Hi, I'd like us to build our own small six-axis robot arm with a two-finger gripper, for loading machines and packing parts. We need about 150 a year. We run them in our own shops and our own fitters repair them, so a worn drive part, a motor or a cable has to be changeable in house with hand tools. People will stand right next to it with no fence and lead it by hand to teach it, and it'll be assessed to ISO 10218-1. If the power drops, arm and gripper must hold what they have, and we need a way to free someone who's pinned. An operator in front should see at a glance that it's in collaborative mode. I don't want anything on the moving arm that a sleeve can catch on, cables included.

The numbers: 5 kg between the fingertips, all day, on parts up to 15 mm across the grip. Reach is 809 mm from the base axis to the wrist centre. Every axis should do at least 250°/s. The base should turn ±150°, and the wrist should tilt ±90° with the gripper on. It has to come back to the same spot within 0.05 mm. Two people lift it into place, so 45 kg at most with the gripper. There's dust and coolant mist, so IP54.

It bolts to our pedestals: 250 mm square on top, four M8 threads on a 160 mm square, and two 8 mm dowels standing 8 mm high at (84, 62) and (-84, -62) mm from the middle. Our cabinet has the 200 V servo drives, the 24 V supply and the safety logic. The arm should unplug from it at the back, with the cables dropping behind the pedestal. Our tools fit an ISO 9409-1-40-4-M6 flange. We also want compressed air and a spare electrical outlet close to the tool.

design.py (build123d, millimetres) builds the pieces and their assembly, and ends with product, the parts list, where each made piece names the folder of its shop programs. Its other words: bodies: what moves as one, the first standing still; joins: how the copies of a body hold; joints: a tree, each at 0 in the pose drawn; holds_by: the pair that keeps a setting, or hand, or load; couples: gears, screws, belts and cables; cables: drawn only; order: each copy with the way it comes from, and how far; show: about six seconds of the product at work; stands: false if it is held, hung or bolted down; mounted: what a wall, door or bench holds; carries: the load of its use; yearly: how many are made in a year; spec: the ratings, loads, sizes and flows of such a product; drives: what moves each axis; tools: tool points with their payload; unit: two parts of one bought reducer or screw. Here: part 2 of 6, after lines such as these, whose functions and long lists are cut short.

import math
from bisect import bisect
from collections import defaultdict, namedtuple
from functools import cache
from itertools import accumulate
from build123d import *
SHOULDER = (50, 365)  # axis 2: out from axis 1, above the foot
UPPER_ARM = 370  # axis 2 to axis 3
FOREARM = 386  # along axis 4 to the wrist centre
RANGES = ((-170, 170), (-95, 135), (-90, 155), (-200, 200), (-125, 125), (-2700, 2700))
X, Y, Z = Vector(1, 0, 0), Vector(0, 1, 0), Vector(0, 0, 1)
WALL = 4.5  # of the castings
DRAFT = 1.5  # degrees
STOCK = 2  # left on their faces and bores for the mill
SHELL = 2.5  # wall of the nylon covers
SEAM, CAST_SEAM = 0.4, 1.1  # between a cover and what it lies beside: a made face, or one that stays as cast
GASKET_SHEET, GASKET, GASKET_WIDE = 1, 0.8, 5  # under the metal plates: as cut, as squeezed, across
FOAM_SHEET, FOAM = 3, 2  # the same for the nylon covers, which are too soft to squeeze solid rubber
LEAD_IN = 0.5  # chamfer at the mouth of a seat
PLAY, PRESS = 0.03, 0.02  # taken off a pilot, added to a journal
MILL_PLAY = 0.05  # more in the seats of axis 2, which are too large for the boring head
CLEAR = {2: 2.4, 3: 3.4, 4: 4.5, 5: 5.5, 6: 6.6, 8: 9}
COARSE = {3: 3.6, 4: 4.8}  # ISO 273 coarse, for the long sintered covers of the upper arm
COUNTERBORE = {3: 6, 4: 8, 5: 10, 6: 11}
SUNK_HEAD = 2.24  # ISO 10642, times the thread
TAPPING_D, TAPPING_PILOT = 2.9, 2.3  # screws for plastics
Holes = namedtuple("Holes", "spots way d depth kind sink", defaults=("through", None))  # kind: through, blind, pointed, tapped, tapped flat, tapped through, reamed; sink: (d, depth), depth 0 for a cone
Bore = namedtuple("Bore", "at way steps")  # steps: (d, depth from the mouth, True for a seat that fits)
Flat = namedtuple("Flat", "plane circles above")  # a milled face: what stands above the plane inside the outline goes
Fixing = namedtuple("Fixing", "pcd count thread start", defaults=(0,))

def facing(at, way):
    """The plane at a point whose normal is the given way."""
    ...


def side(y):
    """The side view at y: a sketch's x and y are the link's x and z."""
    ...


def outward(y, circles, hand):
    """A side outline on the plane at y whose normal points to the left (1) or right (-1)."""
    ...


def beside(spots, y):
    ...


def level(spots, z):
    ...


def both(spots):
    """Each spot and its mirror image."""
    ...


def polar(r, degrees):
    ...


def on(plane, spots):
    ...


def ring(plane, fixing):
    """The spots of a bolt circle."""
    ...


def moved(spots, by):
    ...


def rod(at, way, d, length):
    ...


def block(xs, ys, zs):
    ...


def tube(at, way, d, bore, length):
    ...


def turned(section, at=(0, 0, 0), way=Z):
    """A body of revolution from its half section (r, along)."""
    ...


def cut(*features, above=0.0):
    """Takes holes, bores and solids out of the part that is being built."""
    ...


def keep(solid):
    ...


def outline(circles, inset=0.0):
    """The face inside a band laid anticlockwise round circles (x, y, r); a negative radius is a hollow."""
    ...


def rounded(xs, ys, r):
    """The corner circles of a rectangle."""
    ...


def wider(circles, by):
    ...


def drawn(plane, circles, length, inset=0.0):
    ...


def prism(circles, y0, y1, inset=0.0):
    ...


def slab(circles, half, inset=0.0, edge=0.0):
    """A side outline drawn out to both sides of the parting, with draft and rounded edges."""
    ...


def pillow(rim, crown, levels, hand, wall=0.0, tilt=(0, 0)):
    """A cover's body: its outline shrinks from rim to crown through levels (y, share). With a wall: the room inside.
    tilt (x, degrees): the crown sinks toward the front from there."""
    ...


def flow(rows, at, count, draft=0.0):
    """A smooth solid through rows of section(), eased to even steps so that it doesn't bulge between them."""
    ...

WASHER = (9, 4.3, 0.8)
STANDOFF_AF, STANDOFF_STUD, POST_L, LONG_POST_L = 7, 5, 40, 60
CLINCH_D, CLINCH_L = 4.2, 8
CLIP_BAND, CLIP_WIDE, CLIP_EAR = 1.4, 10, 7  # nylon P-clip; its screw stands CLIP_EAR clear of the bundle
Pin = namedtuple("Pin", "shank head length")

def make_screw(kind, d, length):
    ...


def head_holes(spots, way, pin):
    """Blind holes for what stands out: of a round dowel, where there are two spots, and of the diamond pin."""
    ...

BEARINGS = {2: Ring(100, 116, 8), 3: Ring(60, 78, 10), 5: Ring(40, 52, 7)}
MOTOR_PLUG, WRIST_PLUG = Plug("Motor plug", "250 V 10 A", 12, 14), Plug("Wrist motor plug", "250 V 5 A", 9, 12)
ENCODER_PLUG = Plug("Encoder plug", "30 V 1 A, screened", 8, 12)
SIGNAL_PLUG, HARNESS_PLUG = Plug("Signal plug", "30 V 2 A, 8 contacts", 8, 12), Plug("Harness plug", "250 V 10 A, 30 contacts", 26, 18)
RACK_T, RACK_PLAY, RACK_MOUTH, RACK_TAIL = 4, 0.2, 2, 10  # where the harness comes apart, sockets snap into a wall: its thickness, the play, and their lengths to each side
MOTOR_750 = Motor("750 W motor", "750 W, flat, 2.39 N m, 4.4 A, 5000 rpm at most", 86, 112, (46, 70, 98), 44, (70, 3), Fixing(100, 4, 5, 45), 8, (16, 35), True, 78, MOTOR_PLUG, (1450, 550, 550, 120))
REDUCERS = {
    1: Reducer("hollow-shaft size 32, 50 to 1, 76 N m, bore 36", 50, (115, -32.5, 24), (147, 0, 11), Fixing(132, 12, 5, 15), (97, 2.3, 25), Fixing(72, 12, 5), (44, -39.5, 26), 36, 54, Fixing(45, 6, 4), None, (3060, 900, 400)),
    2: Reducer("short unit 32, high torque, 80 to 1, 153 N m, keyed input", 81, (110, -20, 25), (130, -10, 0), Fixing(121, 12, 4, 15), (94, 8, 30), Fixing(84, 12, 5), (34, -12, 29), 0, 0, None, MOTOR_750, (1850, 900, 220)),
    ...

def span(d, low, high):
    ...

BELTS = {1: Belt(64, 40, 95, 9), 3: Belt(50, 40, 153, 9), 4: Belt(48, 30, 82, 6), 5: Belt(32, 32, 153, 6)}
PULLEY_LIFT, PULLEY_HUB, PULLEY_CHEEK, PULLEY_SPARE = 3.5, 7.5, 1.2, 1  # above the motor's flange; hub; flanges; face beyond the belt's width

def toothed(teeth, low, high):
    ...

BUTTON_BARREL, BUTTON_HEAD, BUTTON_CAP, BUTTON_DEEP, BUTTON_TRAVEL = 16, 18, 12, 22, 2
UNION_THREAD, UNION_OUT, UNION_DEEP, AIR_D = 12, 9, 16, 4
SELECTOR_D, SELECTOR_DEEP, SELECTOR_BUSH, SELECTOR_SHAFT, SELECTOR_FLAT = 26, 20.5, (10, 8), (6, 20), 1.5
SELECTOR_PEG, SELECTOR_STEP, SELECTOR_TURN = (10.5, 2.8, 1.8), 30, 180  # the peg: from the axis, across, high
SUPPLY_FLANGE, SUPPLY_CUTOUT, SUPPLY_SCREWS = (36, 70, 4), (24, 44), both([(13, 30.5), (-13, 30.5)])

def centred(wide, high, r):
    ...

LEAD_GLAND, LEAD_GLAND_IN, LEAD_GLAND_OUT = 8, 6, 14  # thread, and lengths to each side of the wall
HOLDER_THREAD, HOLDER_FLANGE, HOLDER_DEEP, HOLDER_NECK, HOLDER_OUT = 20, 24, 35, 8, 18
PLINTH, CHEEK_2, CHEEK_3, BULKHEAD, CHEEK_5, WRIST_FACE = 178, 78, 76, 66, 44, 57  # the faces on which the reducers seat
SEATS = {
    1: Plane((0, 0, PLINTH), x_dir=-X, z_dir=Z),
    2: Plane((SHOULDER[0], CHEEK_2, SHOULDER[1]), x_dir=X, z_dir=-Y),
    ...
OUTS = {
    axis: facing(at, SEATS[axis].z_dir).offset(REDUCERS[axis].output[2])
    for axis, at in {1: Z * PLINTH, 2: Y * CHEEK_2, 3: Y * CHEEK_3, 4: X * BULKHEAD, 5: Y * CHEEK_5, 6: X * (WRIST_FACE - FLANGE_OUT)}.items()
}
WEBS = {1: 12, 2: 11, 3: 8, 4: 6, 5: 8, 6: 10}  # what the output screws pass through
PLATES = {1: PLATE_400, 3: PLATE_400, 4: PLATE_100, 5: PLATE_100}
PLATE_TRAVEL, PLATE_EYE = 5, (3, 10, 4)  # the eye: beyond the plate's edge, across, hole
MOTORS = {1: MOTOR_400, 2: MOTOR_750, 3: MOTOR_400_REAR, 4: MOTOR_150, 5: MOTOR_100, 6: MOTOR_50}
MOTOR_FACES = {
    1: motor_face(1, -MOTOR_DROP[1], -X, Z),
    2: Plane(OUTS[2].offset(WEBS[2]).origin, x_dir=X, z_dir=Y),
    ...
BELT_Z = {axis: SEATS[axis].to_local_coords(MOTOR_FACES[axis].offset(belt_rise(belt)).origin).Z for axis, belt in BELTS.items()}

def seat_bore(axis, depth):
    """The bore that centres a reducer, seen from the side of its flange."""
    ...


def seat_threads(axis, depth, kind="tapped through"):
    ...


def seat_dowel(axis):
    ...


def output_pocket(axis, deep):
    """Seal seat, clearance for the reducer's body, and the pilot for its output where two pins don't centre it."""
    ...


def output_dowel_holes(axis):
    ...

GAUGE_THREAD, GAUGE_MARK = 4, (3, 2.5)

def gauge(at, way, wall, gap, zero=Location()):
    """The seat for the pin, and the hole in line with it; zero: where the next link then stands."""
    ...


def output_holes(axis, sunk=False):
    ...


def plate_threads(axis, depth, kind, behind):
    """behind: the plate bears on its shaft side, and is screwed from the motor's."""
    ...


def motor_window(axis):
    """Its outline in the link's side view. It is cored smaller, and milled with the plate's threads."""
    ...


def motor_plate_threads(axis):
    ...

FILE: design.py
@cache
def make_motor_plate(axis):
    plate, (out, across, hole) = PLATES[axis], PLATE_EYE
    with BuildPart() as part:
        with BuildSketch():
            RectangleRounded(*plate.size, plate.corner)
            with Locations((plate.size[0] / 2, 0)):
                SlotCenterToCenter(2 * out, across)
                with Locations((out, 0)):
                    Circle(hole / 2, mode=Mode.SUBTRACT)
            Circle(MOTORS[axis].pilot[0] / 2 + 0.1, mode=Mode.SUBTRACT)
            with Locations(plate.slots):
                SlotCenterToCenter(PLATE_TRAVEL, CLEAR[4] + 0.5, mode=Mode.SUBTRACT)
        extrude(amount=plate.thick)
        cut(motor_plate_threads(axis))
    return part.part


def pulley_span(axis):
    """The two faces of a driven pulley, from the end of the reducer's input."""
    middle, half = BELT_Z[axis] - REDUCERS[axis].shaft[1], (BELTS[axis].width + PULLEY_SPARE) / 2
    return round(middle - half, 1), round(middle + half, 1)


def pulley_bores(axis):
    unit, (low, high) = REDUCERS[axis], pulley_span(axis)
    return [Bore(Z * high, Z, [(unit.end, high, True), (unit.bore or 6, high - low, False)])]


def pulley_holes(axis):
    (low, _), fixing = pulley_span(axis), REDUCERS[axis].in_fixing
    return Holes(ring(Plane.XY, fixing), Z, CLEAR[fixing.thread] - 0.2, -low)


@cache
def make_driven_pulley(axis):
    """A toothed cup that is centred on the input's end and screwed to it."""
    with BuildPart() as pulley:
        add(toothed(BELTS[axis].driven, *pulley_span(axis)))
        cut(*pulley_bores(axis), pulley_holes(axis))
    return pulley.part


# A hollow trunnion comes in through the right cheek of each fork and carries the second bearing. Its flange seats on z = 0.
# The outer ring slides in the link, so trunnion and bearing come out as one.
Trunnion = namedtuple("Trunnion", "seat flange thick fixing cheek reach bore")
TRUNNIONS = {
    2: Trunnion(facing((SHOULDER[0], -CHEEK_2, SHOULDER[1]), -Y), 133, 5, Fixing(125, 8, 4, 22.5), 15, 19, 92),
    3: Trunnion(facing((0, -CHEEK_3, UPPER_ARM), -Y), 96, 5, Fixing(87, 6, 4, 30), 9, 13.5, 52),
    5: Trunnion(facing((FOREARM, 5 - CHEEK_5, 0), -Y), 68, 5, Fixing(60, 4, 3, 45), 4.5, 6, 33),
}
TRUNNION_PLAY = 0.2  # it finds the reducer's axis by its bearing before it is tightened
TRUNNION_SINKS = {5: (COUNTERBORE[3], 1.8)}  # this flange is the floor of the cable cartridge
CABLE_EDGE = 1.5  # chamfer where cables pass
BEARING_AT = {axis: t.seat.offset(-t.reach - BEARINGS[axis].width).location for axis, t in TRUNNIONS.items()}


def trunnion_section(axis):
    t, bearing = TRUNNIONS[axis], BEARINGS[axis]
    end, journal, pilot, bore = -t.reach - bearing.width, (bearing.bore + PRESS) / 2, (bearing.d + 1 - TRUNNION_PLAY) / 2, t.bore / 2
    shoulder = bearing.bore / 2 + 2
    outside = [(journal - LEAD_IN, end), (journal, end + LEAD_IN), (journal, -t.reach), (shoulder, -t.reach), (shoulder, -t.cheek), (pilot - LEAD_IN, -t.cheek), (pilot, LEAD_IN - t.cheek), (pilot, 0), (t.flange / 2, 0), (t.flange / 2, t.thick)]
    return [*outside, (bore + CABLE_EDGE, t.thick), (bore, t.thick - CABLE_EDGE), (bore, end + CABLE_EDGE), (bore + CABLE_EDGE, end)]


def trunnion_holes(axis):
    t = TRUNNIONS[axis]
    return Holes(ring(Plane.XY.offset(t.thick), t.fixing), Z, CLEAR[t.fixing.thread], t.thick, sink=TRUNNION_SINKS.get(axis))


def trunnion_bore(axis):
    t = TRUNNIONS[axis]
    return Bore(t.seat.origin, -Y, [(BEARINGS[axis].d + 1, t.cheek, True)])


def trunnion_threads(axis):
    t = TRUNNIONS[axis]
    return Holes(ring(t.seat, t.fixing), -Y, t.fixing.thread, t.cheek, "tapped through")


@cache
def make_trunnion(axis):
    with BuildPart() as trunnion:
        add(turned(trunnion_section(axis)))
        cut(trunnion_holes(axis))
    return trunnion.part


# A hard anodised sleeve keeps the cables off the fast hollow shafts of axes 1 and 4. Its head is bonded into the driven link.
Sleeve = namedtuple("Sleeve", "d bore head length")
SLEEVES = {1: Sleeve(34, 30, 50, 88), 4: Sleeve(18, 15, 30, 70)}
SLEEVE_HEAD, SLEEVE_LIP, SLEEVE_PLAY = 4, 2, 0.1
SLEEVE_AT = {axis: OUTS[axis].offset(WEBS[axis]) for axis in SLEEVES}


def sleeve_section(axis):
    d, bore, head, length = SLEEVES[axis]
    r, lip = (head - SLEEVE_PLAY) / 2, head / 2 + 1.5
    return [(d / 2, -length), (d / 2, -SLEEVE_HEAD), (r - LEAD_IN, -SLEEVE_HEAD), (r, LEAD_IN - SLEEVE_HEAD), (r, 0), (lip, 0), (lip, SLEEVE_LIP), (bore / 2 + CABLE_EDGE, SLEEVE_LIP), (bore / 2, SLEEVE_LIP - CABLE_EDGE), (bore / 2, LEAD_IN - length), (bore / 2 + LEAD_IN, -length)]


def sleeve_seat(axis):
    """The hole for the sleeve's head, and the back face round it that the output screws bear on."""
    fixing, out = REDUCERS[axis].out_fixing, OUTS[axis]
    return Bore(out.origin, -out.z_dir, [(SLEEVES[axis].head, WEBS[axis] + STOCK, False)]), Flat(SLEEVE_AT[axis], [(0, 0, fixing.pcd / 2 + fixing.thread + 0.5)], STOCK + 1)


@cache
def make_sleeve(axis):
    with BuildPart() as sleeve:
        add(turned(sleeve_section(axis)))
    return sleeve.part


BOSS_FOOT = 3  # wider than its screw: it passes through the foam, and sets the squeeze


def gasket(rim, spots, thread, inside=None, foam=False):
    """A strip along an outline, with an eye at each screw."""
    eye, hole = (thread + 2, thread + BOSS_FOOT + SEAM) if foam else (thread + 1.5, CLEAR[thread])
    with BuildPart() as seal:
        with BuildSketch():
            add(outline(rim, SEAM))
            add(outline(inside) if inside else outline(rim, GASKET_WIDE), mode=Mode.SUBTRACT)
            for spot in spots:
                root = outline(rim).outer_wire().closest_points(Vector(spot))[0]
                add(outline([(*spot, eye), (root.X, root.Y, eye + 1)]))
            with Locations(spots):
                Circle(hole / 2, mode=Mode.SUBTRACT)
            add(outline(rim, SEAM), mode=Mode.INTERSECT)
        extrude(amount=FOAM_SHEET if foam else GASKET_SHEET)
    return seal.part


COVER_FLOOR, SIDE_GRIP, SHOULDER_GRIP = 3, 6, 11  # from a casting's face to a cover screw's head


def cover(outside, room, threads, grip, gap=0.0, holes=CLEAR):
    """A shell with a boss and a sunk hole over each thread; gap: the foam under it, through which the bosses' feet reach."""
    d, way = threads.d, threads.way
    with BuildPart() as shell:
        add(outside)
        cut(room.cut(*[rod(spot + way * gap, way, COUNTERBORE[d] + 4, 50) for spot in threads.spots]))
        if gap:
            add([rod(spot, way, d + BOSS_FOOT, gap + 1) for spot in threads.spots])
        cut(Holes(moved(threads.spots, way * 50), way, holes[d], 50, sink=(COUNTERBORE[d] + 0.4, 50 - grip)))
    return shell.part


def board_holes(size):
    return both([(size[0] / 2 - 4, size[1] / 2 - 4), (4 - size[0] / 2, size[1] / 2 - 4)])


BOARD_T = 1.6
BOARDS = {"encoder": (72, 44), "light": (44, 30), "tool": (36, 30)}


@cache
def make_board(which):
    with BuildPart() as board:
        with BuildSketch():
            Rectangle(*BOARDS[which])
            with Locations(board_holes(BOARDS[which])):
                Circle(1.6, mode=Mode.SUBTRACT)
        extrude(amount=BOARD_T)
    return board.part


# ================================================================ base
BASE_R, BASE_DRAFT, BASE_BLEND, DECK, DECK_T = 99, 1.1, 4, 172, 8
PLINTH_D, PLINTH_T = 150, PLINTH - DECK + DECK_T  # reducer 1 seats on a raised ring
FOOT_T, FOOT_HALF, FOOT_ARC, FOOT_CORNER = 20, 105, 260, 16
FOOT_PAD, FOOT_RELIEF = 54, 2  # the foot stands on its corners
BOX_REAR, BOX_HALF, BOX_TOP, BOX_FRAME = -128, 61, 144, 12  # the connector box
REAR = Plane((BOX_REAR, 0, 0), x_dir=-Y, z_dir=-X)
REAR_PLATE, REAR_WINDOW, REAR_T = rounded((-57, 57), (21, 143), 5), rounded((-51, 51), (33, 131), 5), 4
FLOOR = Plane((0, 0, 6), x_dir=X, z_dir=-Z)  # the recess for the bottom plate
BOTTOM, BOTTOM_T, LEDGE_T = [(0, 0, 86), (-73, 27, 27), (-73, -27, 27)], 4, 8
OPENING = [(0, 0, 72), (-73, 27, 20), (-73, -27, 20)]
MOTOR_1_ROOM = rounded((-98, -80), (-30, 30), 8)  # the box's floor gives way behind the motor
RIB_X, RIB_Y = (-86, -41), (33.5, 42)  # two ribs hang from the deck and carry the motor plate
RIB_FACE = MOTOR_FACES[1].origin.Z + PLATES[1].thick
# One soft pin stands in the deck, one hangs from the turret. A runaway at full speed bends them, at about 13 kN, in sockets that hold
STOP_R, STOP_PIN, STOP_IN, DECK_STOP_IN, STOP_BOSS = 82, (12, 50), 38, 34, 26
STOP_TYRE, STOP_TYRE_Z = (15, 11.6, 7), 181  # stretched over the turret's pin
GAUGE_1_LEAN = 35  # the gauge pin slants through the turret's floor to the deck
GAUGE_1, GAUGE_1_MARK = gauge(Vector(0, 95, 196), Z.rotate(Axis.X, -GAUGE_1_LEAN), 9, 20.3)
LIGHT_LEAD = (-108, -44)  # the light strip's lead rises here
# The brake release and its selector sit in the open, on the left side of the box. x points to the rear, y up.
SWITCH_SEAT = Plane((-100, 57.5, 76), x_dir=-X, z_dir=Y)
SWITCH_PLATE, SWITCH_T, SWITCH_WALL, SWITCH_HOLE = centred(42, 76, 6), 4, 7, 29
RELEASE_SPOT, SELECTOR_SPOT, SWITCH_SCREWS = (0, 17), (0, -17), [(x, y) for x in (-16, 16) for y in (-33, 0, 33)]

FOOT_BOLT, FOOT_BOLT_L, FOOT_SEAT = 8, 35, 1.5
FOOT_BOLTS = Holes(level(both([(80, 80), (-80, 80)]), FOOT_T), Z, CLEAR[FOOT_BOLT], FOOT_T)
FOOT_SPOTS = Holes(FOOT_BOLTS.spots, Z, 16, FOOT_SEAT, "blind")
FOOT_DOWELS = Holes(level([(84, 62), (-84, -62)], 0), -Z, 8, 10, "reamed")
BOTTOM_THREADS = Holes(on(FLOOR, both([polar(79.5, a) for a in (25, 75, 125)])), -Z, 4, LEDGE_T, "tapped through")
REAR_SIDE_SPOTS, REAR_BOSS = [(-51, 82), (51, 82)], 12
REAR_SPOTS = [(x, z) for x in (-51, 0, 51) for z in (26.5, 137.5)] + REAR_SIDE_SPOTS
REAR_THREADS = Holes(on(REAR, REAR_SPOTS), -X, 4, 8.5, "tapped")
SWITCH_THREADS = Holes(on(SWITCH_SEAT, SWITCH_SCREWS), Y, 3, SWITCH_WALL, "tapped through")
COLLAR_THREADS = Holes(ring(Plane.XY.offset(DECK), Fixing(182, 4, 4, 45)), Z, 4, 6, "tapped")
STOP_PIN_HOLE = Holes([Vector(STOP_R, 0, DECK)], Z, STOP_PIN[0], DECK_STOP_IN, "reamed")
LIGHT_HOLE = Holes(level([LIGHT_LEAD], BOX_TOP), Z, LEAD_GLAND, WALL + 1, "tapped through")
BASE_EARTH = Holes([Vector(0, 66, DECK - DECK_T - 3)], -Z, 4, 8, "tapped")  # in a boss under the deck
EARTH_REACH = PLINTH - BASE_EARTH.spots[0].Z
BASE_EARTH_HOLE = Holes(moved(BASE_EARTH.spots, Z * EARTH_REACH), Z, BASE_EARTH.d, EARTH_REACH, "tapped through", (6, EARTH_REACH - BASE_EARTH.depth))  # it is cut from above, where the reducer's flange covers it
RIB_THREADS = plate_threads(1, 10, "tapped", True)
BASE_BELOW = [Flat(Plane((0, 0, 0), x_dir=X, z_dir=-Z), centred(300, 300, 30), STOCK + 1)]
BASE_BELOW += [Flat(Plane((0, 0, FOOT_RELIEF), x_dir=way, z_dir=-Z), centred(300, 2 * FOOT_PAD, 30), FOOT_RELIEF + 1) for way in (X, Y)]
BASE_BELOW += [Flat(FLOOR, wider(BOTTOM, SEAM), 7), BOTTOM_THREADS, FOOT_DOWELS, FOOT_BOLTS]
BASE_ABOVE = [Flat(SEATS[1], [(0, 0, 140)], STOCK + 1), tube(Z * DECK, Z, 280, PLINTH_D, PLINTH_T), seat_bore(1, PLINTH_T), seat_threads(1, PLINTH_T), seat_dowel(1), COLLAR_THREADS, STOP_PIN_HOLE, LIGHT_HOLE, FOOT_SPOTS]
BASE_BEHIND = [Flat(REAR, rounded((-100, 100), (-20, 190), 30), 10), REAR_THREADS]
BASE_LEFT = [Flat(SWITCH_SEAT, wider(SWITCH_PLATE, SEAM), 6), SWITCH_THREADS, *(Bore(spot, Y, [(SWITCH_HOLE, SWITCH_WALL, False)]) for spot in on(SWITCH_SEAT, [RELEASE_SPOT, SELECTOR_SPOT]))]
RIB_FACES = block((RIB_X[0], RIB_X[1]), (-RIB_Y[1] - 1, RIB_Y[1] + 1), (RIB_FACE - STOCK, RIB_FACE))


def barrel_r(z):
    return BASE_R - (z - FOOT_T) * math.tan(math.radians(BASE_DRAFT))


@cache
def base_shape():
    with BuildPart() as base:
        with BuildSketch(Plane.XY.offset(FOOT_T)) as foot:
            Rectangle(3 * FOOT_HALF, 3 * FOOT_HALF)
            for way in (X, Y, -X, -Y):
                with Locations(way * (FOOT_HALF - FOOT_ARC)):
                    Circle(FOOT_ARC, mode=Mode.INTERSECT)
            fillet(foot.vertices(), FOOT_CORNER)
        extrude(amount=-FOOT_T - STOCK, taper=DRAFT)
        with BuildSketch(Plane.XY.offset(FOOT_T)):
            Circle(BASE_R)
        extrude(amount=DECK - FOOT_T + STOCK, taper=BASE_DRAFT)
        fillet(base.edges().filter_by(GeomType.CIRCLE).filter_by(lambda e: abs(e.radius - BASE_R) < 0.01), BASE_BLEND)
        extrude(Plane.XY.offset(DECK) * outline([(0, 0, PLINTH_D / 2 + STOCK)]), amount=PLINTH - DECK + STOCK, taper=DRAFT)
        extrude(Plane.XY.offset(FOOT_T) * outline(rounded((BOX_REAR - 2 * STOCK - 0.5, -40), (-BOX_HALF, BOX_HALF), 6)), amount=BOX_TOP - FOOT_T, dir=Z, taper=BASE_DRAFT)
    return base.part


@cache
def base_room():
    low, high = FLOOR.origin.Z + LEDGE_T, DECK - DECK_T
    with BuildPart() as room:
        add(turned([(0, low), (barrel_r(low) - WALL, low), (barrel_r(high) - WALL, high), (0, high)]))
        fillet(room.edges().filter_by(GeomType.CIRCLE), 4)
        add(drawn(REAR.offset(-BOX_FRAME), rounded((-BOX_HALF, BOX_HALF), (FOOT_T - 2, BOX_TOP + 2), 10), -60, WALL + 2))
        cut([block(RIB_X, (s * RIB_Y[0], s * RIB_Y[1]), (RIB_FACE - STOCK, DECK)) for s in (1, -1)])
        add(span(REDUCERS[1].body[0] + 6, PLINTH + REDUCERS[1].body[1] - 3, high))  # the ribs give way to the reducer
        cut(rod(STOP_PIN_HOLE.spots[0], -Z, STOP_BOSS, DECK_STOP_IN + WALL + 2), rod(BASE_EARTH.spots[0], Z, 12, DECK_T))
        cut(drawn(SWITCH_SEAT, SWITCH_PLATE, -SWITCH_WALL))
        add(drawn(REAR.offset(-BOX_FRAME), REAR_WINDOW, BOX_FRAME + 10))
        cut([rod(spot, -X, REAR_BOSS, BOX_FRAME + 10) for spot in on(REAR.offset(-BOX_FRAME), REAR_SIDE_SPOTS)])
        add([drawn(Plane.XY.offset(-STOCK), OPENING, FOOT_T + 10), drawn(Plane.XY.offset(FOOT_T), MOTOR_1_ROOM, 10)])
        add(span(REDUCERS[1].body[0] - 2 * STOCK, high, PLINTH + STOCK))
    return room.part


@cache
def make_base():
    with BuildPart() as base:
        add(base_shape())
        cut(base_room(), RIB_FACES, *BASE_BELOW, *BASE_ABOVE, *BASE_BEHIND, *BASE_LEFT, RIB_THREADS, BASE_EARTH_HOLE)
        cut(GAUGE_1_MARK, above=3)
    return base.part


@cache
def make_foot_bolt():
    with BuildPart() as bolt:
        add(make_screw("Cap", FOOT_BOLT, FOOT_BOLT_L))
        split(bisect_by=Plane.XY.offset(FOOT_SEAT - FOOT_T))
    return bolt.part


# ---------------------------------------------------------------- bottom plate with two boards and the harness's break
INSIDE_FLOOR = Plane.XY.offset(FLOOR.origin.Z - GASKET)
BOTTOM_AT = INSIDE_FLOOR.offset(-BOTTOM_T).location
BOARD_AT = {which: BOTTOM_AT * Location((*at, CLINCH_L)) for which, at in (("encoder", (11, 26)), ("light", (16, -14)))}
HARNESS_POST = INSIDE_FLOOR.location * Location((60, -28, WASHER[2]), (0, 0, 150))
RACK_X, RACK_Y, RACK_HALF, RACK_FOOT, RACK_RIB = -24, -47, 17, 17, 2.5
BASE_BREAK = {key: (plug, Plane((RACK_X, RACK_Y, z), x_dir=Y, z_dir=-X)) for key, plug, z in (("power", HARNESS_PLUG, 57), ("tool", SIGNAL_PLUG, 79))}
RACK_THREADS = Holes(on(INSIDE_FLOOR, [(RACK_X + 11, RACK_Y + s * 8) for s in (1, -1)]), Z, 4, BOTTOM_T, "tapped through")
BOTTOM_CLINCHES = [(at * Location(spot)).position - Z * CLINCH_L for which, at in BOARD_AT.items() for spot in board_holes(BOARDS[which])]
BOTTOM_CLINCH_HOLES = Holes([Vector(s.X, s.Y, BOTTOM_T) for s in BOTTOM_CLINCHES], Z, CLINCH_D, BOTTOM_T, "reamed through")
BOTTOM_SINKS = Holes(level([(s.X, s.Y) for s in BOTTOM_THREADS.spots], 0), -Z, CLEAR[4], BOTTOM_T, sink=(SUNK_HEAD * 4, 0))
BOTTOM_TAPS = Holes(level([(s.X, s.Y) for s in (HARNESS_POST.position, *RACK_THREADS.spots)], BOTTOM_T), Z, 4, BOTTOM_T, "tapped through")


@cache
def make_bottom_plate():
    with BuildPart() as plate:
        extrude(outline(BOTTOM), amount=BOTTOM_T, dir=Z)
        cut(BOTTOM_SINKS, BOTTOM_TAPS, BOTTOM_CLINCH_HOLES)
    return plate.part


def make_bottom_gasket():
    return gasket(BOTTOM, [(s.X, s.Y) for s in BOTTOM_THREADS.spots], 4, OPENING)


def make_plug_rack():
    floor, (_, low), (_, high) = INSIDE_FLOOR.origin.Z, *BASE_BREAK.values()
    ys, front = (RACK_Y - RACK_HALF, RACK_Y + RACK_HALF), RACK_X + RACK_T
    with BuildPart() as rack:
        add(drawn(Plane.YZ.offset(RACK_X), [(RACK_Y, low.origin.Z, RACK_HALF), (RACK_Y, high.origin.Z, RACK_HALF / 2)], RACK_T))
        add([block((RACK_X, front), ys, (floor, low.origin.Z)), block((RACK_X, RACK_X + RACK_FOOT), ys, (floor, floor + RACK_T))])
        for y in (ys[0], RACK_Y - RACK_RIB / 2, ys[1] - RACK_RIB):
            add(Solid.extrude(side(y) * Face(Wire.make_polygon([(front, floor), (RACK_X + RACK_FOOT, floor), (RACK_X + RACK_FOOT, floor + RACK_T), (front, low.origin.Z - RACK_HALF)])), Y * RACK_RIB))
        cut([rod(at.origin, X, plug.d + RACK_PLAY, RACK_T) for plug, at in BASE_BREAK.values()], Holes(moved(RACK_THREADS.spots, Z * RACK_T), Z, CLEAR[4], RACK_T))
    return rack.part


# ---------------------------------------------------------------- rear plate and switch plate
SUPPLIES = [(27, 107), (-27, 107)]  # motors and brakes on the right, encoders and signals on the left
AIR_SPOT, CELL_SPOT, EARTH_SPOT = (41, 42), (0, 55), (0, 86)
REAR_AT, REAR_OUT = REAR.offset(GASKET), REAR.offset(GASKET + REAR_T)
SWITCH_AT, SWITCH_OUT = SWITCH_SEAT.offset(GASKET), SWITCH_SEAT.offset(GASKET + SWITCH_T)
SUPPLY_TAPS = Holes(level([(x + a, y + b) for x, y in SUPPLIES for a, b in SUPPLY_SCREWS], REAR_T), Z, 3, REAR_T, "tapped through")
PEG_HOLE = Holes([Vector(SELECTOR_SPOT) - Y * SELECTOR_PEG[0]], -Z, SELECTOR_PEG[1] + 0.3, SELECTOR_PEG[2] + 0.2, "blind")
TICKS = [[Vector(SELECTOR_SPOT) + Vector(polar(r, turn)) for r in (10, 13)] for turn in range(0, SELECTOR_TURN + 1, SELECTOR_STEP)]
ENGRAVED = 0.3  # wide and deep


@cache
def make_rear_plate():
    with BuildPart() as plate:
        with BuildSketch():
            add(outline(REAR_PLATE))
            with Locations(SUPPLIES):
                RectangleRounded(*SUPPLY_CUTOUT, 3, mode=Mode.SUBTRACT)
            with Locations(*REAR_SPOTS, EARTH_SPOT):
                Circle(CLEAR[4] / 2, mode=Mode.SUBTRACT)
            for spot, thread in ((AIR_SPOT, UNION_THREAD), (CELL_SPOT, HOLDER_THREAD)):
                with Locations(spot):
                    Circle((thread + 0.3) / 2, mode=Mode.SUBTRACT)
        extrude(amount=REAR_T)
        cut(SUPPLY_TAPS)
    return plate.part


def make_rear_gasket():
    return gasket(REAR_PLATE, REAR_SPOTS, 4, REAR_WINDOW)


@cache
def make_switch_plate():
    with BuildPart() as plate:
        with BuildSketch():
            add(outline(SWITCH_PLATE))
            for spots, d in ((SWITCH_SCREWS, CLEAR[3]), ([RELEASE_SPOT], BUTTON_BARREL + 0.3), ([SELECTOR_SPOT], SELECTOR_BUSH[0] + 0.3)):
                with Locations(spots):
                    Circle(d / 2, mode=Mode.SUBTRACT)
        extrude(amount=SWITCH_T)
        cut(PEG_HOLE, [drawn(Plane.XY.offset(SWITCH_T), [(end.X, end.Y, ENGRAVED / 2) for end in tick], -ENGRAVED) for tick in TICKS])
    return plate.part


def make_switch_gasket():
    return gasket(SWITCH_PLATE, SWITCH_SCREWS, 3)


# ---------------------------------------------------------------- light collar
COLLAR_R, COLLAR_BORE, COLLAR_LOW, COLLAR_TOP, COLLAR_EDGE, COLLAR_WALL = 126, 101, 145, 192, 11, 3
COLLAR = [(0, 0, COLLAR_R), (-112, 50, 20), (-112, -50, 20)]
COLLAR_LEDGE = 87  # it rests on the deck from here out
BAND, BAND_ANGLE = (155, 177), 102  # the lit band: heights, and degrees to each side of the front
STRIP, STRIP_T = (162, 172), 2  # the LED strip
BAND_LIP, BAND_TAPE = 3, 0.5  # the diffuser sticks to a lip this high by foam tape this thick, on which acrylic and nylon can grow apart
TRAY_FLOOR = COLLAR_LOW + COLLAR_WALL
TRAY_SCREWS = Holes(level(both([polar(108, a) for a in (30, 85, 140)]), TRAY_FLOOR), -Z, TAPPING_PILOT, 9, "blind")  # clear of the connector box


def arc(r0, r1, heights, angle):
    """Part of a ring, to each side of the front."""
    half = Face(Wire.make_polygon([(r0, 0, heights[0]), (r1, 0, heights[0]), (r1, 0, heights[1]), (r0, 0, heights[1])]))
    return Solid.revolve(half.rotate(Axis.Z, -angle), 2 * angle, Axis.Z)


def backing(z, up, gap):
    """A lip behind the diffuser's edge at z, and its root in the wall."""
    inner = COLLAR_R - COLLAR_WALL
    return [arc(inner - SHELL, inner - gap, (z, z + BAND_LIP * up), BAND_ANGLE + 2), arc(inner - SHELL, inner + 1, (z, z - BAND_LIP * up), BAND_ANGLE + 2)]


def collar_body(wall):
    with BuildPart() as part:
        extrude(Plane.XY.offset(COLLAR_LOW + wall) * outline(COLLAR, wall), amount=COLLAR_TOP - COLLAR_LOW - 2 * wall, dir=Z)
        fillet(part.faces().sort_by(Axis.Z)[-1].edges(), COLLAR_EDGE - wall)
        fillet(part.faces().sort_by(Axis.Z)[0].edges(), COLLAR_WALL + 1 - wall)
    return part.part


@cache
def make_collar():
    inner = COLLAR_R - COLLAR_WALL
    with BuildPart() as collar:
        add(collar_body(0))
        cut(collar_body(COLLAR_WALL), span(3 * COLLAR_R, 0, BAND[0]), arc(inner - 1, COLLAR_R + 1, BAND, BAND_ANGLE + 0.1))
        add(backing(BAND[1], -1, BAND_TAPE))
        add(span(2 * (COLLAR_BORE + SHELL), TRAY_FLOOR, COLLAR_TOP - 1))
        add([rod(spot, Z, 10, 11) for spot in TRAY_SCREWS.spots])
        cut(span(2 * COLLAR_BORE, DECK + COLLAR_WALL, COLLAR_TOP), span(2 * COLLAR_BORE, 0, DECK), span(2 * COLLAR_LEDGE, 0, COLLAR_TOP))
        cut(TRAY_SCREWS, Holes(moved(COLLAR_THREADS.spots, Z * COLLAR_WALL), Z, CLEAR[4], COLLAR_WALL), rod(STOP_PIN_HOLE.spots[0], Z, STOP_PIN[0] + 3, COLLAR_WALL))
    return collar.part


@cache
def make_collar_tray():
    with BuildPart() as tray:
        add(collar_body(0))
        cut(collar_body(COLLAR_WALL), span(3 * COLLAR_R, BAND[0], COLLAR_TOP), span(2 * barrel_r(COLLAR_LOW) + 2, 0, COLLAR_TOP))
        add(backing(BAND[0], 1, SEAM))
        cut(Holes(TRAY_SCREWS.spots, Z, CLEAR[3], COLLAR_WALL), Holes(level([LIGHT_LEAD], TRAY_FLOOR), Z, 2 * LEAD_GLAND, COLLAR_WALL))
    return tray.part


def make_diffuser():
    with BuildPart() as diffuser:
        add(arc(COLLAR_R - COLLAR_WALL, COLLAR_R, (BAND[0], BAND[1] - 0.1), BAND_ANGLE))
    return diffuser.part


def make_diffuser_tape():
    inner = COLLAR_R - COLLAR_WALL
    with BuildPart() as tape:
        add(arc(inner - BAND_TAPE, inner, (BAND[1] - BAND_LIP, BAND[1]), BAND_ANGLE))
    return tape.part


def make_light_strip():
    r = COLLAR_BORE + SHELL
    with BuildPart() as strip:
        add(arc(r, r + STRIP_T, STRIP, BAND_ANGLE))
    return strip.part


# ================================================================ turret
TURRET_LOW, TURRET_HALF, TURRET_FLOOR = 190, 106, 198
FLOOR_CONE = [(94, TURRET_FLOOR), (78, 203), (57, 217)]  # the floor thickens toward the hub, which takes the arm's whole moment
TURRET_RIB, TURRET_RIB_X = 6, (44, 68)  # one runs fore and aft on the floor, one across under the front stop
# z, half width, front, rear, fullness before and behind, widest at
TURRET_ROWS = [(176, 98, 98, -98, 2, 2, 0), (205, 98, 98, -98, 2, 2, 0), (232, 100, 99, -94, 2.3, 2, 12), (258, 104, 103, -82, 3.1, 2, 29), (276, TURRET_HALF, 107, -68, 3.5, 2.1, 36), (300, TURRET_HALF, 112, -50, 3.7, 2.3, 38)]
SHELF_Z = 276
SHELF = rounded((-140, 140), (TURRET_LOW - 4.5, SHELF_Z), 10)  # the cup, in the side view
FORK_ROOM = 3.5  # on axes 2 and 3, between a cheek's inner face, which stays as cast, and the milled side of the next link
GAP_2, CHEEK_INSET = 63, 3.5  # the cheeks' inner faces; their rims stand this far inside the covers'
GABLE = [(150, 150, 10), (150, 190, 10), (57, 262, 10), (42, 262, 10), (-130, 221, 10), (-130, 150, 10)]  # the roof between the cheeks: low enough for the arm's whole range
SHOULDER_RIM = [(90, 280, 12), (*SHOULDER, 74), (72, 388, 51), (26, 388, 51), (-12, 280, 12)]
SHOULDER_CROWN = [(79, 276, 8), (*SHOULDER, 54), (60, 375, 42), (40, 375, 42), (6, 276, 8)]
SHOULDER_LEVELS = [(82, 0.02), (92, 0.12), (99.5, 0.36), (104, 0.68), (TURRET_HALF, 1)]
BAND_2, BAND_GRIP = 71, CHEEK_INSET - 0.4  # the right cheek's blue band ends here, and its cover begins
HORN_TOP, HORN_FRONT, HORN_REAR = 293, 72, 13  # the trims' horns fill two notches in each cover
TRIM, TRIM_JOINT, TRIM_SCOOP = 3, 58, 18
TRIM_LIP = [(0, 229), (30, 233), (55, 244), (80, 257), (100, 262), (120, 263)]  # its lower edge, seen from the front
ROOF_HOLE, GUSSETS = centred(90, 90, 22), (5, 70)
SHELF_SLOT = rounded((28, 58), (-101, -81), 9.5)  # for the cables
HARNESS_D, UPPER_HARNESS_D, WRIST_HARNESS_D, EARTH_D = 18, 14, 13, 2.5
# The right cover shuts in the harness and the open trunnion, and is sealed all round: its skirt and the walls of its notches press on tape,
# its floor on the grommet, and a bead of silicone closes the seams round the horns. The left one covers only the closed back of reducer 2.
FOAM_TAPE, HORN_SEAM = (5, 1.4), 0.9  # the tape's thickness is picked for each casting, so that the skirt squeezes it by about a third
SHELF_SLOPE = Location((0, 0, SHELF_Z), (DRAFT, 0, 0))

HARNESS_SPOT, GROMMET, COVER_SILL = (43, -91.5), rounded((HORN_REAR, HORN_FRONT), (-104.5, -CHEEK_2 - STOCK), 2), 95
STOP_STRIP, FRONT_STOP = (14, 90, 5), RANGES[1][1] + 3
STOP_LAND = facing((68, 0, 272.5), Z.rotate(Axis.Y, 21))  # a cast land for the front strip, which the arm meets flat at FRONT_STOP; the rear one lies over the cup's wall


def on_roof(k, x):
    """The plane of the roof's front (1) or rear (3) slope, at x."""
    (x0, z0, r), (x1, z1, _) = GABLE[k : k + 2]
    up = Vector(z1 - z0, 0, x0 - x1).normalized()
    start = Vector(x0, 0, z0) + up * r
    return facing((x, 0, start.Z + (x - start.X) * (z1 - z0) / (x1 - x0)), up)


STRIPS_AT = [STOP_LAND, on_roof(3, -69).offset(TRIM)]
ROOF_THREADS = Holes(on(on_roof(3, -56), both([(0, 28)])), on_roof(3, 0).z_dir, 4, WALL, "tapped through")
CHEEK_BROW = facing((SHOULDER[0], 0, SHOULDER[1]), X.rotate(Axis.Y, -3)).offset(SHOULDER_RIM[1][2] - CHEEK_INSET)  # the flat of a cheek's rim, in front of axis 2
BAND_THREADS = Holes(on(CHEEK_BROW, [(-67, -2), (-67, 16)]), CHEEK_BROW.z_dir, 3, 6, "tapped")
TRIM_THREADS = Holes(on(on_roof(1, 82), both([(0, 38)])), on_roof(1, 0).z_dir, 3, WALL, "tapped through")
CHEEK_EDGE = facing((SHOULDER_RIM[0][0], 0, SHOULDER_RIM[0][1]), X.rotate(Axis.Y, 16)).offset(SHOULDER_RIM[0][2] - CHEEK_INSET)  # a cheek's front edge, at its foot
HORN_THREADS = Holes(on(CHEEK_EDGE, both([(7, 71)])), CHEEK_EDGE.z_dir, 3, 7, "tapped")
GAUGE_2, GAUGE_2_MARK = gauge(Vector(SHOULDER[0], CHEEK_2, SHOULDER[1]) + X.rotate(Axis.Y, -129) * 69, Y, CHEEK_2 - GAP_2, FORK_ROOM, Location((SHOULDER[0], 0, SHOULDER[1])))  # under the left cover
TURRET_PIN_HOLE = Holes([Vector(-STOP_R, 0, TURRET_LOW)], -Z, STOP_PIN[0], STOP_IN, "reamed")
TURRET_HUB = SLEEVE_AT[1].origin.Z + STOCK
TURRET_EARTH = Holes(level([(-34, -34), (-34, 34)], TURRET_HUB), Z, 4, 6.5, "tapped")  # for the terminals, and for their lead's clip
HEAD_ROOM = 5  # over the screws of reducer 1
HEAD_RECESS = Bore(Z * TURRET_LOW, -Z, [(REDUCERS[1].flange[0] - 2, HEAD_ROOM, False)])
POCKET_1 = output_pocket(1, OUTS[1].origin.Z - TURRET_LOW - HEAD_ROOM)


def cheek_threads(spots, hand, thread=4):
    return Holes(beside(spots, hand * CHEEK_2), Y * hand, thread, 9, "tapped")


SHOULDER_SCREWS, FRONT_HORN_SCREW, REAR_HORN_SCREW, SHOULDER_CLIP = [(109, 411), (-9, 411)], (83, 286), (0, 283), (HARNESS_SPOT[0] - HARNESS_D / 2 - CLIP_EAR, 287)
TURRET_BELOW = [Flat(Plane((0, 0, TURRET_LOW), x_dir=X, z_dir=-Z), [(0, 0, 140)], 6), HEAD_RECESS, POCKET_1, *sleeve_seat(1), output_holes(1), output_dowel_holes(1), TURRET_PIN_HOLE]
TURRET_SIDES = {hand: [Flat(*outward(hand * CHEEK_2, rounded((-70, 170), (SHELF_Z - 1.5, 480), 30), hand), STOCK + 1), cheek_threads([*SHOULDER_SCREWS, FRONT_HORN_SCREW, REAR_HORN_SCREW], hand)] for hand in (1, -1)}
TURRET_SIDES[1] += [seat_bore(2, CHEEK_2 - GAP_2), seat_threads(2, 9, "tapped"), seat_dowel(2), GAUGE_2]
TURRET_SIDES[-1] += [trunnion_bore(2), trunnion_threads(2)._replace(depth=9, kind="tapped"), cheek_threads([SHOULDER_CLIP], -1)]
TURRET_JIG = [ROOF_THREADS, TRIM_THREADS, HORN_THREADS, BAND_THREADS]
GAUGE_1_SPOT = Holes(moved(GAUGE_1.spots, GAUGE_1.way * GAUGE_1.depth), GAUGE_1.way, COUNTERBORE[GAUGE_THREAD], GAUGE_1.depth, "blind")  # a flat spot face, on which the tap drill starts
TURRET_GAUGE = [GAUGE_1_SPOT, GAUGE_1]


@cache
def turret_cup(grow=0.0):
    rows = [(z, -half - grow, half + grow, rear - grow, front + grow, before, behind, mid) for z, half, front, rear, before, behind, mid in TURRET_ROWS]
    return flow(rows, Plane(origin=(0, 0, 0), x_dir=Z, z_dir=X), 10)


def stop_land(grow=0.0):
    return drawn(STOP_LAND, centred(STOP_STRIP[0] + 1, STOP_STRIP[1] + 2, 3), -12, -grow)


def over_roof(grow=0.0, half=GAP_2):
    """The room between the cheeks."""
    return block((-125, 140), (-half, half), (190, 460)) - prism(GABLE, -half, half, -grow)


def turret_cheeks(grow=0.0):
    return slab(SHOULDER_RIM, CHEEK_2 + STOCK, CHEEK_INSET - GAP_2 * math.tan(math.radians(DRAFT)) - grow)


@cache
def turret_shape():
    with BuildPart() as turret:
        add(turret_cup())
        keep(slab(SHELF, TURRET_HALF + 5))
        add(turret_cheeks())
    return turret.part


@cache
def turret_room():
    with BuildPart() as room:
        add(turret_cup(-WALL))
        keep(block((-140, 140), (-140, 140), (TURRET_FLOOR, SHELF_Z - WALL - 3)))
        cut(over_roof(-WALL, GAP_2 + WALL), turned([(0, 0), (FLOOR_CONE[0][0], 0), *FLOOR_CONE, (0, TURRET_HUB)]))
        cut(rod(TURRET_PIN_HOLE.spots[0], Z, STOP_BOSS, STOP_IN + 15), rod(GAUGE_1_SPOT.spots[0], -GAUGE_1.way, GAUGE_1_SPOT.d + 5, GAUGE_1_SPOT.depth + GAUGE_1.depth))
        land, half, (toe, knee) = STOP_LAND.origin, TURRET_RIB / 2, TURRET_RIB_X
        cut(block((land.X - half, land.X + half), (-120, 120), (land.Z - 30, SHELF_Z)))
        for s, high in ((1, land.Z - 20), (-1, TURRET_LOW + STOP_IN)):
            cut(Solid.extrude(side(half) * Face(Wire.make_polygon([(s * toe, TURRET_LOW), (s * 110, TURRET_LOW), (s * 110, high), (s * knee, high), (s * toe, TURRET_HUB)])), -Y * TURRET_RIB))
        cut([block((x - 2.5, x + 2.5), (s * GAP_2, s * 120), (0, SHELF_Z)) for x in GUSSETS for s in (1, -1)])
        add([drawn(Plane.XY.offset(230), ROOF_HOLE, 60), drawn(Plane.XY.offset(262), SHELF_SLOT, 16), span(SLEEVES[1].head - 2 * STOCK, 176, TURRET_HUB + 3)])
        add(span(REDUCERS[1].body[0] + 2 - 2 * STOCK, 176, OUTS[1].origin.Z - STOCK))
        add(over_roof() - stop_land())
        for hand, d in ((1, REDUCERS[2].body[0]), (-1, BEARINGS[2].d + 1)):
            add(rod((SHOULDER[0], 0, SHOULDER[1]), Y * hand, d - 2 * STOCK, CHEEK_2 + STOCK))
    return room.part


@cache
def make_turret():
    with BuildPart() as turret:
        add(turret_shape())
        cut(turret_room(), *TURRET_BELOW, *TURRET_SIDES[1], *TURRET_SIDES[-1], TURRET_EARTH)
        cut(*TURRET_JIG, above=1)
        cut(*TURRET_GAUGE, above=3)
    return turret.part


def horn_notches(grow, hand, start=0):
    return [prism(rounded(xs, (200, HORN_TOP), 5), hand * start, hand * 120, -grow) for xs in ((HORN_FRONT, 150), (-70, HORN_REAR))]


def over_shelf(low, high, inner=0):
    """A layer on the right shelf, from inner outward."""
    return SHELF_SLOPE * block((-70, 150), (-120, -inner), (low, high))


@cache
def shoulder_body(hand, wall):
    return pillow(SHOULDER_RIM, SHOULDER_CROWN, [(BAND_2 if hand < 0 else GAP_2 + 1, 0), *SHOULDER_LEVELS], hand, wall)


@cache
def make_shoulder_cover(hand):
    room = shoulder_body(hand, SHELL)
    if hand < 0:
        sill = over_shelf(0, FOAM + SHELL, COVER_SILL) - rod((*HARNESS_SPOT, 260), Z, HARNESS_D + 2, 30)
        room = room.cut(sill, *horn_notches(HORN_SEAM + SHELL, hand, CHEEK_2 + SEAM))
    with BuildPart() as part:
        add(cover(shoulder_body(hand, 0), room, cheek_threads(SHOULDER_SCREWS, hand), SHOULDER_GRIP))
        cut(over_shelf(-70, FOAM) if hand < 0 else block((-50, 150), (0, 120), (200, SHELF_Z - 1)), horn_notches(HORN_SEAM, hand))
    return part.part


def make_shoulder_seal():
    wide, thick = FOAM_TAPE
    with BuildPart() as tape:
        add(horn_notches(thick, -1, CHEEK_2))
        keep(over_shelf(FOAM_SHEET, 30) & turret_cup(1) & prism(SHOULDER_RIM, 0, -120, SEAM))
        add(turret_cheeks(thick) & block((-50, 150), (-CHEEK_2, wide - CHEEK_2), (HORN_TOP, 460)))
        cut(turret_cheeks() & block((-50, 150), (-CHEEK_2, 0), (200, 460)), horn_notches(0, -1))
    return tape.part


def make_harness_grommet():
    """Slit on the cheek's side, to go round the finished harness."""
    with BuildPart() as grommet:
        with BuildSketch():
            add(outline(GROMMET))
            with Locations(HARNESS_SPOT):
                Circle(HARNESS_D / 2 + 0.2, mode=Mode.SUBTRACT)
                Rectangle(0.4, HARNESS_D, align=(Align.CENTER, Align.MIN), mode=Mode.SUBTRACT)
        extrude(amount=FOAM_SHEET)
    return grommet.part


@cache
def make_cheek_band():
    with BuildPart() as band:
        add(prism(SHOULDER_RIM, -GAP_2, SEAM - BAND_2))
        cut(prism(SHOULDER_RIM, -GAP_2, -BAND_2, CHEEK_INSET - 0.2), block((-50, 150), (-120, 120), (200, HORN_TOP + SEAM)))
        cut(Holes(moved(BAND_THREADS.spots, BAND_THREADS.way * BAND_GRIP), BAND_THREADS.way, CLEAR[3], CHEEK_INSET, sink=(SUNK_HEAD * 3, 0)), above=1)
    return band.part


def horn_hole(spot, hand):
    return Holes(beside([spot], hand * 120), Y * hand, CLEAR[4], 120 - CHEEK_2, sink=(COUNTERBORE[4] + 0.4, 120 - CHEEK_2 - HORN_GRIP))


HORN_GRIP, TRIM_GRIP = 12, 4


@cache
def make_front_trim():
    skin, wide = SHELL + CAST_SEAM, TRIM_LIP[-1][0]
    with BuildPart() as trim:
        with BuildSketch(Plane.YZ.offset(HORN_FRONT)):
            with BuildLine():
                lip = Spline([(-y, z) for y, z in TRIM_LIP[:0:-1]] + TRIM_LIP)
                Polyline(lip @ 1, (wide, HORN_TOP), (-wide, HORN_TOP), lip @ 0)
            make_face()
        extrude(amount=60)
        keep(prism(rounded((HORN_FRONT, 150), (200, HORN_TOP), 5), -wide, wide))
        keep(turret_cup(skin))
        slope = on_roof(1, HORN_FRONT - 30).offset(skin)
        cut(drawn(Plane(slope.origin, x_dir=Y, z_dir=slope.x_dir), rounded((-GAP_2 - SEAM, GAP_2 + SEAM), (0, 120), TRIM_SCOOP), 120))
        cut(stop_land(CAST_SEAM))
        cut((turret_cup(CAST_SEAM) & block((0, 150), (-wide, wide), (200, SHELF_Z + CAST_SEAM))) - over_roof(CAST_SEAM, GAP_2 - CAST_SEAM))
        cut([prism(SHOULDER_RIM, s * (GAP_2 - CAST_SEAM), s * CHEEK_2, CHEEK_INSET - CAST_SEAM) for s in (1, -1)], horn_hole(FRONT_HORN_SCREW, 1), horn_hole(FRONT_HORN_SCREW, -1))
        add([rod(spot, row.way, 8, skin) for row in (TRIM_THREADS, HORN_THREADS) for spot in row.spots])  # feet
        cut(Holes(moved(TRIM_THREADS.spots, TRIM_THREADS.way * skin), TRIM_THREADS.way, CLEAR[3], skin), above=3)
        cut(Holes(moved(HORN_THREADS.spots, HORN_THREADS.way * 15), HORN_THREADS.way, CLEAR[3], 15, sink=(COUNTERBORE[3], 15 - TRIM_GRIP)))
    return trim.part


@cache
def make_rear_horn(hand):
    with BuildPart() as horn:
        add(prism(rounded((-40, HORN_REAR), (SHELF_Z - 1.2, HORN_TOP), 5), hand * CHEEK_2, hand * 120))
        keep(turret_cup(1))
        keep(prism(SHOULDER_RIM, hand * GAP_2, hand * 120))
        cut(horn_hole(REAR_HORN_SCREW, hand))
    return horn.part


@cache
def make_roof_plate():
    """Closes the hole through which the turret is screwed down."""
    with BuildPart() as plate:
        add(prism(GABLE, 1 - GAP_2, GAP_2 - 1, -TRIM))
        cut(prism(GABLE, -GAP_2, GAP_2))
        keep(drawn(Plane.XY.offset(220), rounded((-78, TRIM_JOINT), (-50, 50), 14), 70))
        cut(stop_land(CAST_SEAM), Holes(moved(ROOF_THREADS.spots, ROOF_THREADS.way * TRIM), ROOF_THREADS.way, CLEAR[4], TRIM))
    return plate.part


@cache
def make_buffer(size):
    with BuildPart() as strip:
        with BuildSketch():
            RectangleRounded(*size[:2], 2)
        extrude(amount=size[2])
    return strip.part


def make_stop_tyre():
    with BuildPart() as tyre:
        add(tube((0, 0, 0), Z, *STOP_TYRE))
    return tyre.part


# ================================================================ upper arm
ROOT_R, ROOT_HALF, ARM_EDGE = 75, GAP_2 - FORK_ROOM, 9
ROOT_LAND = [(0, 0, 65), (17, 86, 10), (-66, 86, 10)]  # the root's sides are cast proud here, and milled
TRUNK = [(0, 0, ROOT_R), (215, 185, -200), (6, 258, 14), (-84, 256, 14), (-60, 190, 46)]
FLARE = (100, 185, 72)  # the trunk widens between these heights, to this half width
GAP_3, CROTCH_3, CROTCH_R = 67, 255, 40
FORK = [(0, UPPER_ARM, 64), (140, 232, 248), (-96, 186, 12), (-24, 197, 26)]
FORK_CROWNS = {-1: [(-12, 332, 38), (90, 218, 184), (-92, 196, 6), (-30, 202, 18)], 1: [(-2, 366, 46), (140, 232, 234), (-92, 196, 6), (-30, 202, 18)]}  # left
FORK_LEVELS = {-1: [(CHEEK_3 + FOAM, 0), (84, 0.06), (91, 0.26), (96.5, 0.6), (100, 1)], 1: [(CHEEK_3 + FOAM, 0), (86, 0.04), (94, 0.2), (100.5, 0.55), (104, 1)]}
FORK_SCREWS = {-1: [(-48, 400), (54, 383), (-1, 216), (-98, 240), (20, 277)], 1: [(51, 399), (-29, 421), (-74, 345), (38, 315), (-98, 265), (2, 215), (-96, 182), (-28, 178)]}
MOTOR_3_WINDOW, CABLE_WINDOW_3 = motor_window(3), rounded((-80, -17), (183, 252), 16)  # motor 3's plugs face the second
FORK_CLIP, HUB_2 = (-12, 246), 50  # the right hub's inner face
STOP_PAD = (12, 36, 10)
STOP_PAD_SEAT = facing((23.5, 0, 249), Z.rotate(Axis.Y, 35))  # sunk in the crotch's front edge: the elbow's hump passes over the pad, and its neck meets it flat at 159 degrees
STOP_LEDGE = [(26, 246, 2), (15, 252, 2), (14, 228, 2)]  # under that seat
STOP_WALL = Location((SHOULDER[0], 0, SHOULDER[1]), (0, FRONT_STOP, 0)).inverse() * STOP_LAND.offset(STOP_STRIP[2]).location  # where the turret's front strip meets the arm
STOP_RIB = [(8, 2, 1), (7, 7.5, -4), (0, 35, 3), (-7, 7.5, -4), (-8, 2, 1)]  # backs that wall from one hub to the other

FORK_THREADS = {-1: Holes(beside(FORK_SCREWS[-1], -CHEEK_3), -Y, 4, CHEEK_3 - GAP_3, "tapped through"), 1: Holes(beside(FORK_SCREWS[1], CHEEK_3), Y, 3, 7, "tapped")}
POCKET_2 = output_pocket(2, ROOT_HALF - OUTS[2].origin.Y)
MOTOR_2_THREADS = Holes(ring(MOTOR_FACES[2], MOTOR_750.fixing), -Y, 5, WEBS[2], "tapped through")
PILOT_2 = POCKET_2.steps[-1][1] - POCKET_2.steps[-2][1]
MOTOR_2_RELIEFS = Holes(moved(MOTOR_2_THREADS.spots, Y * (WEBS[2] + PILOT_2)), Y, 8, PILOT_2, "blind")  # they keep those threads out of the wall of the output's pilot
PLATE_3_THREADS = plate_threads(3, CHEEK_3 - GAP_3, "tapped through", False)
ARM_BUMPER = Holes([Vector(-97, 0, CROTCH_3)], Z, 4, 7, "tapped")
ARM_EARTH = Holes(beside([(-3, 292), (17, 310)], -CHEEK_3), -Y, 4, CHEEK_3 - GAP_3, "tapped through")  # for the terminals, and for their lead's clip
GAUGE_3, GAUGE_3_MARK = gauge(Vector(0, -CHEEK_3, UPPER_ARM + 54), -Y, CHEEK_3 - GAP_3, FORK_ROOM, Location((0, 0, UPPER_ARM), (0, -90, 0)))  # under the right cover
ARM_SIDES = {hand: [Flat(*outward(hand * CHEEK_3, rounded((-150, 110), (130, 480), 30), hand), STOCK + 1), Flat(*outward(hand * ROOT_HALF, ROOT_LAND, hand), STOCK + 1)] for hand in (1, -1)}
ARM_SIDES[1] += [FORK_THREADS[1], seat_bore(3, CHEEK_3 - GAP_3), seat_threads(3, CHEEK_3 - GAP_3), seat_dowel(3), PLATE_3_THREADS, POCKET_2, output_holes(2), output_dowel_holes(2), MOTOR_2_RELIEFS, MOTOR_2_THREADS, GAUGE_2_MARK]
ARM_SIDES[1] += [Flat(*outward(GAP_3 - 1, MOTOR_3_WINDOW, 1), CHEEK_3 - GAP_3 + 1)]
ARM_SIDES[-1] += [FORK_THREADS[-1]._replace(spots=FORK_THREADS[-1].spots[:-1]), FORK_THREADS[-1]._replace(spots=FORK_THREADS[-1].spots[-1:], kind="tapped")]  # the last ends in the crotch
ARM_SIDES[-1] += [trunnion_bore(3), trunnion_threads(3), Holes(beside([FORK_CLIP], -CHEEK_3), -Y, 4, CHEEK_3 - GAP_3, "tapped through"), ARM_EARTH, GAUGE_3]
ARM_SIDES[-1] += [Bore(-Y * ROOT_HALF, -Y, [(BEARINGS[2].d + PLAY + MILL_PLAY, ROOT_HALF - HUB_2, True)])]
ARM_SIDES[-1] += [Bore(MOTOR_FACES[2].offset(-STOCK).origin, -Y, [(MOTOR_750.corner + 2, STOCK, False), (MOTOR_750.pilot[0], STOCK + WEBS[2], True)]), output_holes(2, True)]


def flared(wall, edge):
    """The trunk: its side outline, cut to the widening front view."""
    low, high, wide = FLARE
    with BuildPart() as trunk:
        extrude(side(0) * outline(TRUNK, wall), amount=wide + 5, taper=DRAFT)
        with BuildSketch(Plane.YZ):
            with BuildLine():
                bend = Spline((wall - ROOT_HALF, low), (wall - wide, high), tangents=[(0, 1), (0, 1)])
                Polyline(bend @ 1, (wall - wide, UPPER_ARM), (5, UPPER_ARM), (5, -2 * ROOT_R), (wall - ROOT_HALF, -2 * ROOT_R), bend @ 0)
            make_face()
        extrude(amount=2 * ROOT_R, both=True, mode=Mode.INTERSECT)
        fillet([e for e in trunk.edges() if e.bounding_box().max.Y < -ROOT_HALF / 2], edge)
        mirror(about=Plane.XZ)
    return trunk.part


def fork_slot(wall=0.0):
    return drawn(Plane.YZ.offset(-130), rounded((-GAP_3, GAP_3), (CROTCH_3, 520), CROTCH_R), 210, -wall)


@cache
def arm_shape():
    with BuildPart() as arm:
        add(flared(0, ARM_EDGE))
        add(slab(FORK, CHEEK_3 + STOCK, -CHEEK_3 * math.tan(math.radians(DRAFT))))
        add([slab(STOP_LEDGE, STOP_PAD[1] / 2 + 4), slab(ROOT_LAND, ROOT_HALF + STOCK)])
    return arm.part


@cache
def arm_room():
    face, hub = MOTOR_FACES[2].origin.Y - STOCK, ROOT_R - WALL + 1
    with BuildPart() as room:
        add(flared(WALL, ARM_EDGE - WALL))
        add(prism(FORK, -GAP_3, GAP_3, WALL - 1) & block((-130, 80), (-GAP_3, GAP_3), (0, CROTCH_3 + 20)))
        cut(fork_slot(WALL), rod(-Y * HUB_2, -Y, 2 * hub, 20), turned([(0, face), (58, face), (hub, face + 14), (hub, ROOT_HALF), (0, ROOT_HALF)], way=Y))
        cut(drawn(STOP_PAD_SEAT, centred(*STOP_PAD[:2], 2), -STOP_PAD[2], -WALL))
        cut(STOP_WALL * prism(STOP_RIB, -GAP_2, GAP_2))
        add([rod((0, 0, 0), -Y, BEARINGS[2].d - 2 * STOCK, ROOT_HALF + STOCK), rod((0, 0, 0), Y, MOTOR_750.pilot[0] - 2 * STOCK, ROOT_HALF)])
        add(rod(Y * (ROOT_HALF + STOCK), -Y, REDUCERS[2].body[0] + 2 - 2 * STOCK, POCKET_2.steps[1][1]))
        add([prism(MOTOR_3_WINDOW, 0, CHEEK_3 + STOCK, STOCK), prism(CABLE_WINDOW_3, 0, -CHEEK_3 - STOCK)])
        add([fork_slot(), drawn(STOP_PAD_SEAT, centred(*STOP_PAD[:2], 2), 2 * STOP_PAD[2], -CAST_SEAM)])
        for hand, d in ((1, REDUCERS[3].body[0]), (-1, BEARINGS[3].d + 1)):
            add(rod(Z * UPPER_ARM, Y * hand, d - 2 * STOCK, CHEEK_3 + STOCK))
    return room.part


@cache
def make_upper_arm():
    with BuildPart() as arm:
        add(arm_shape())
        cut(arm_room(), *ARM_SIDES[1], *ARM_SIDES[-1], ARM_BUMPER)
    return arm.part


@cache
def make_arm_cover(hand):
    outside, room = (pillow(FORK, FORK_CROWNS[hand], FORK_LEVELS[hand], hand, wall) for wall in (0, SHELL))
    return cover(outside, room, FORK_THREADS[hand], SIDE_GRIP, FOAM, COARSE)


def make_arm_gasket(hand):
    return gasket(FORK, FORK_SCREWS[hand], FORK_THREADS[hand].d, foam=True)


# ================================================================ elbow
BALL_R, BALL_HALF, BALL_EDGE = 106, GAP_3 - FORK_ROOM, 24
BALL_LAND = 71  # its flats are cast proud to this radius, and milled
NECK_R, NECK_FROM, NECK_BLEND, NECK_END = 60, 10, 25, 125
CAP_SEAM, CAP_LIP = -55, 6  # the rear of the ball is a cap
MOUTH = [(CAP_SEAM + 1, -130, 5), (146, -130, 5), (64, 135, 5), (CAP_SEAM + 1, 135, 5)]  # its slanted front edge is the neck's mouth
BACK = Plane((CAP_SEAM, 0, 0), x_dir=-Y, z_dir=-X)
BACK_HALF, BULKHEAD_T, HUB_3 = 52, 8, 52.5
BACK_WINDOW = centred(2 * BACK_HALF, 154, 44)
STAND, STAND_SINK = (25, 12, 40), 6  # motor 4 stands on two blocks, which lead its heat into the casting
STAND_FACE = MOTOR_FACES[4].origin.X + PLATES[4].thick + STAND[2]
STAND_PAD = rounded((-33, 33), (-52, 2), 7)
STANDS_AT = [Plane((STAND_FACE, y, MOTOR_FACES[4].origin.Z), x_dir=Z, z_dir=-X) for _, y in PLATES[4].slots[:2]]
STAND_HOLE = Holes([Z * STAND[2]], Z, CLEAR[4], STAND[2], sink=(COUNTERBORE[4], STAND_SINK))
STAND_THREADS = Holes(level([(x, 0) for x, _ in PLATES[4].slots[::2]], STAND[2]), Z, 4, 9, "tapped")
STAND_PIN = Pin(3, 2, 10)  # a round dowel and a diamond pin keep each stand square to the belt
STAND_DOWEL_HOLES = head_holes(level([(spot.X, 0) for spot in STAND_THREADS.spots], 0), -Z, STAND_PIN)
# Under the motor, all that goes on to the forearm passes a break: a plate with five sockets and an air union, between two clips. Spots are (y, z).
PAD_FACE = Plane((STAND_FACE, 0, 0), x_dir=Y, z_dir=X)
BREAK = PAD_FACE.offset(-LONG_POST_L)
BREAK_POSTS, BREAK_AIR, BREAK_CLIPS = [(-14, -45), (20, -45)], (-12, -61), ((-24, -46), (33, -51.5))
BREAK_SPOTS = {"motor 5": (WRIST_PLUG, (15, -67.5)), "motor 6": (WRIST_PLUG, (2, -67.5)), "encoder 5": (ENCODER_PLUG, (26.5, -61.5)), "encoder 6": (ENCODER_PLUG, (2, -55)), "tool": (SIGNAL_PLUG, (15, -55))}
ELBOW_BREAK = {key: (plug, BREAK.shift_origin(BREAK.from_local_coords(spot))) for key, (plug, spot) in BREAK_SPOTS.items()}
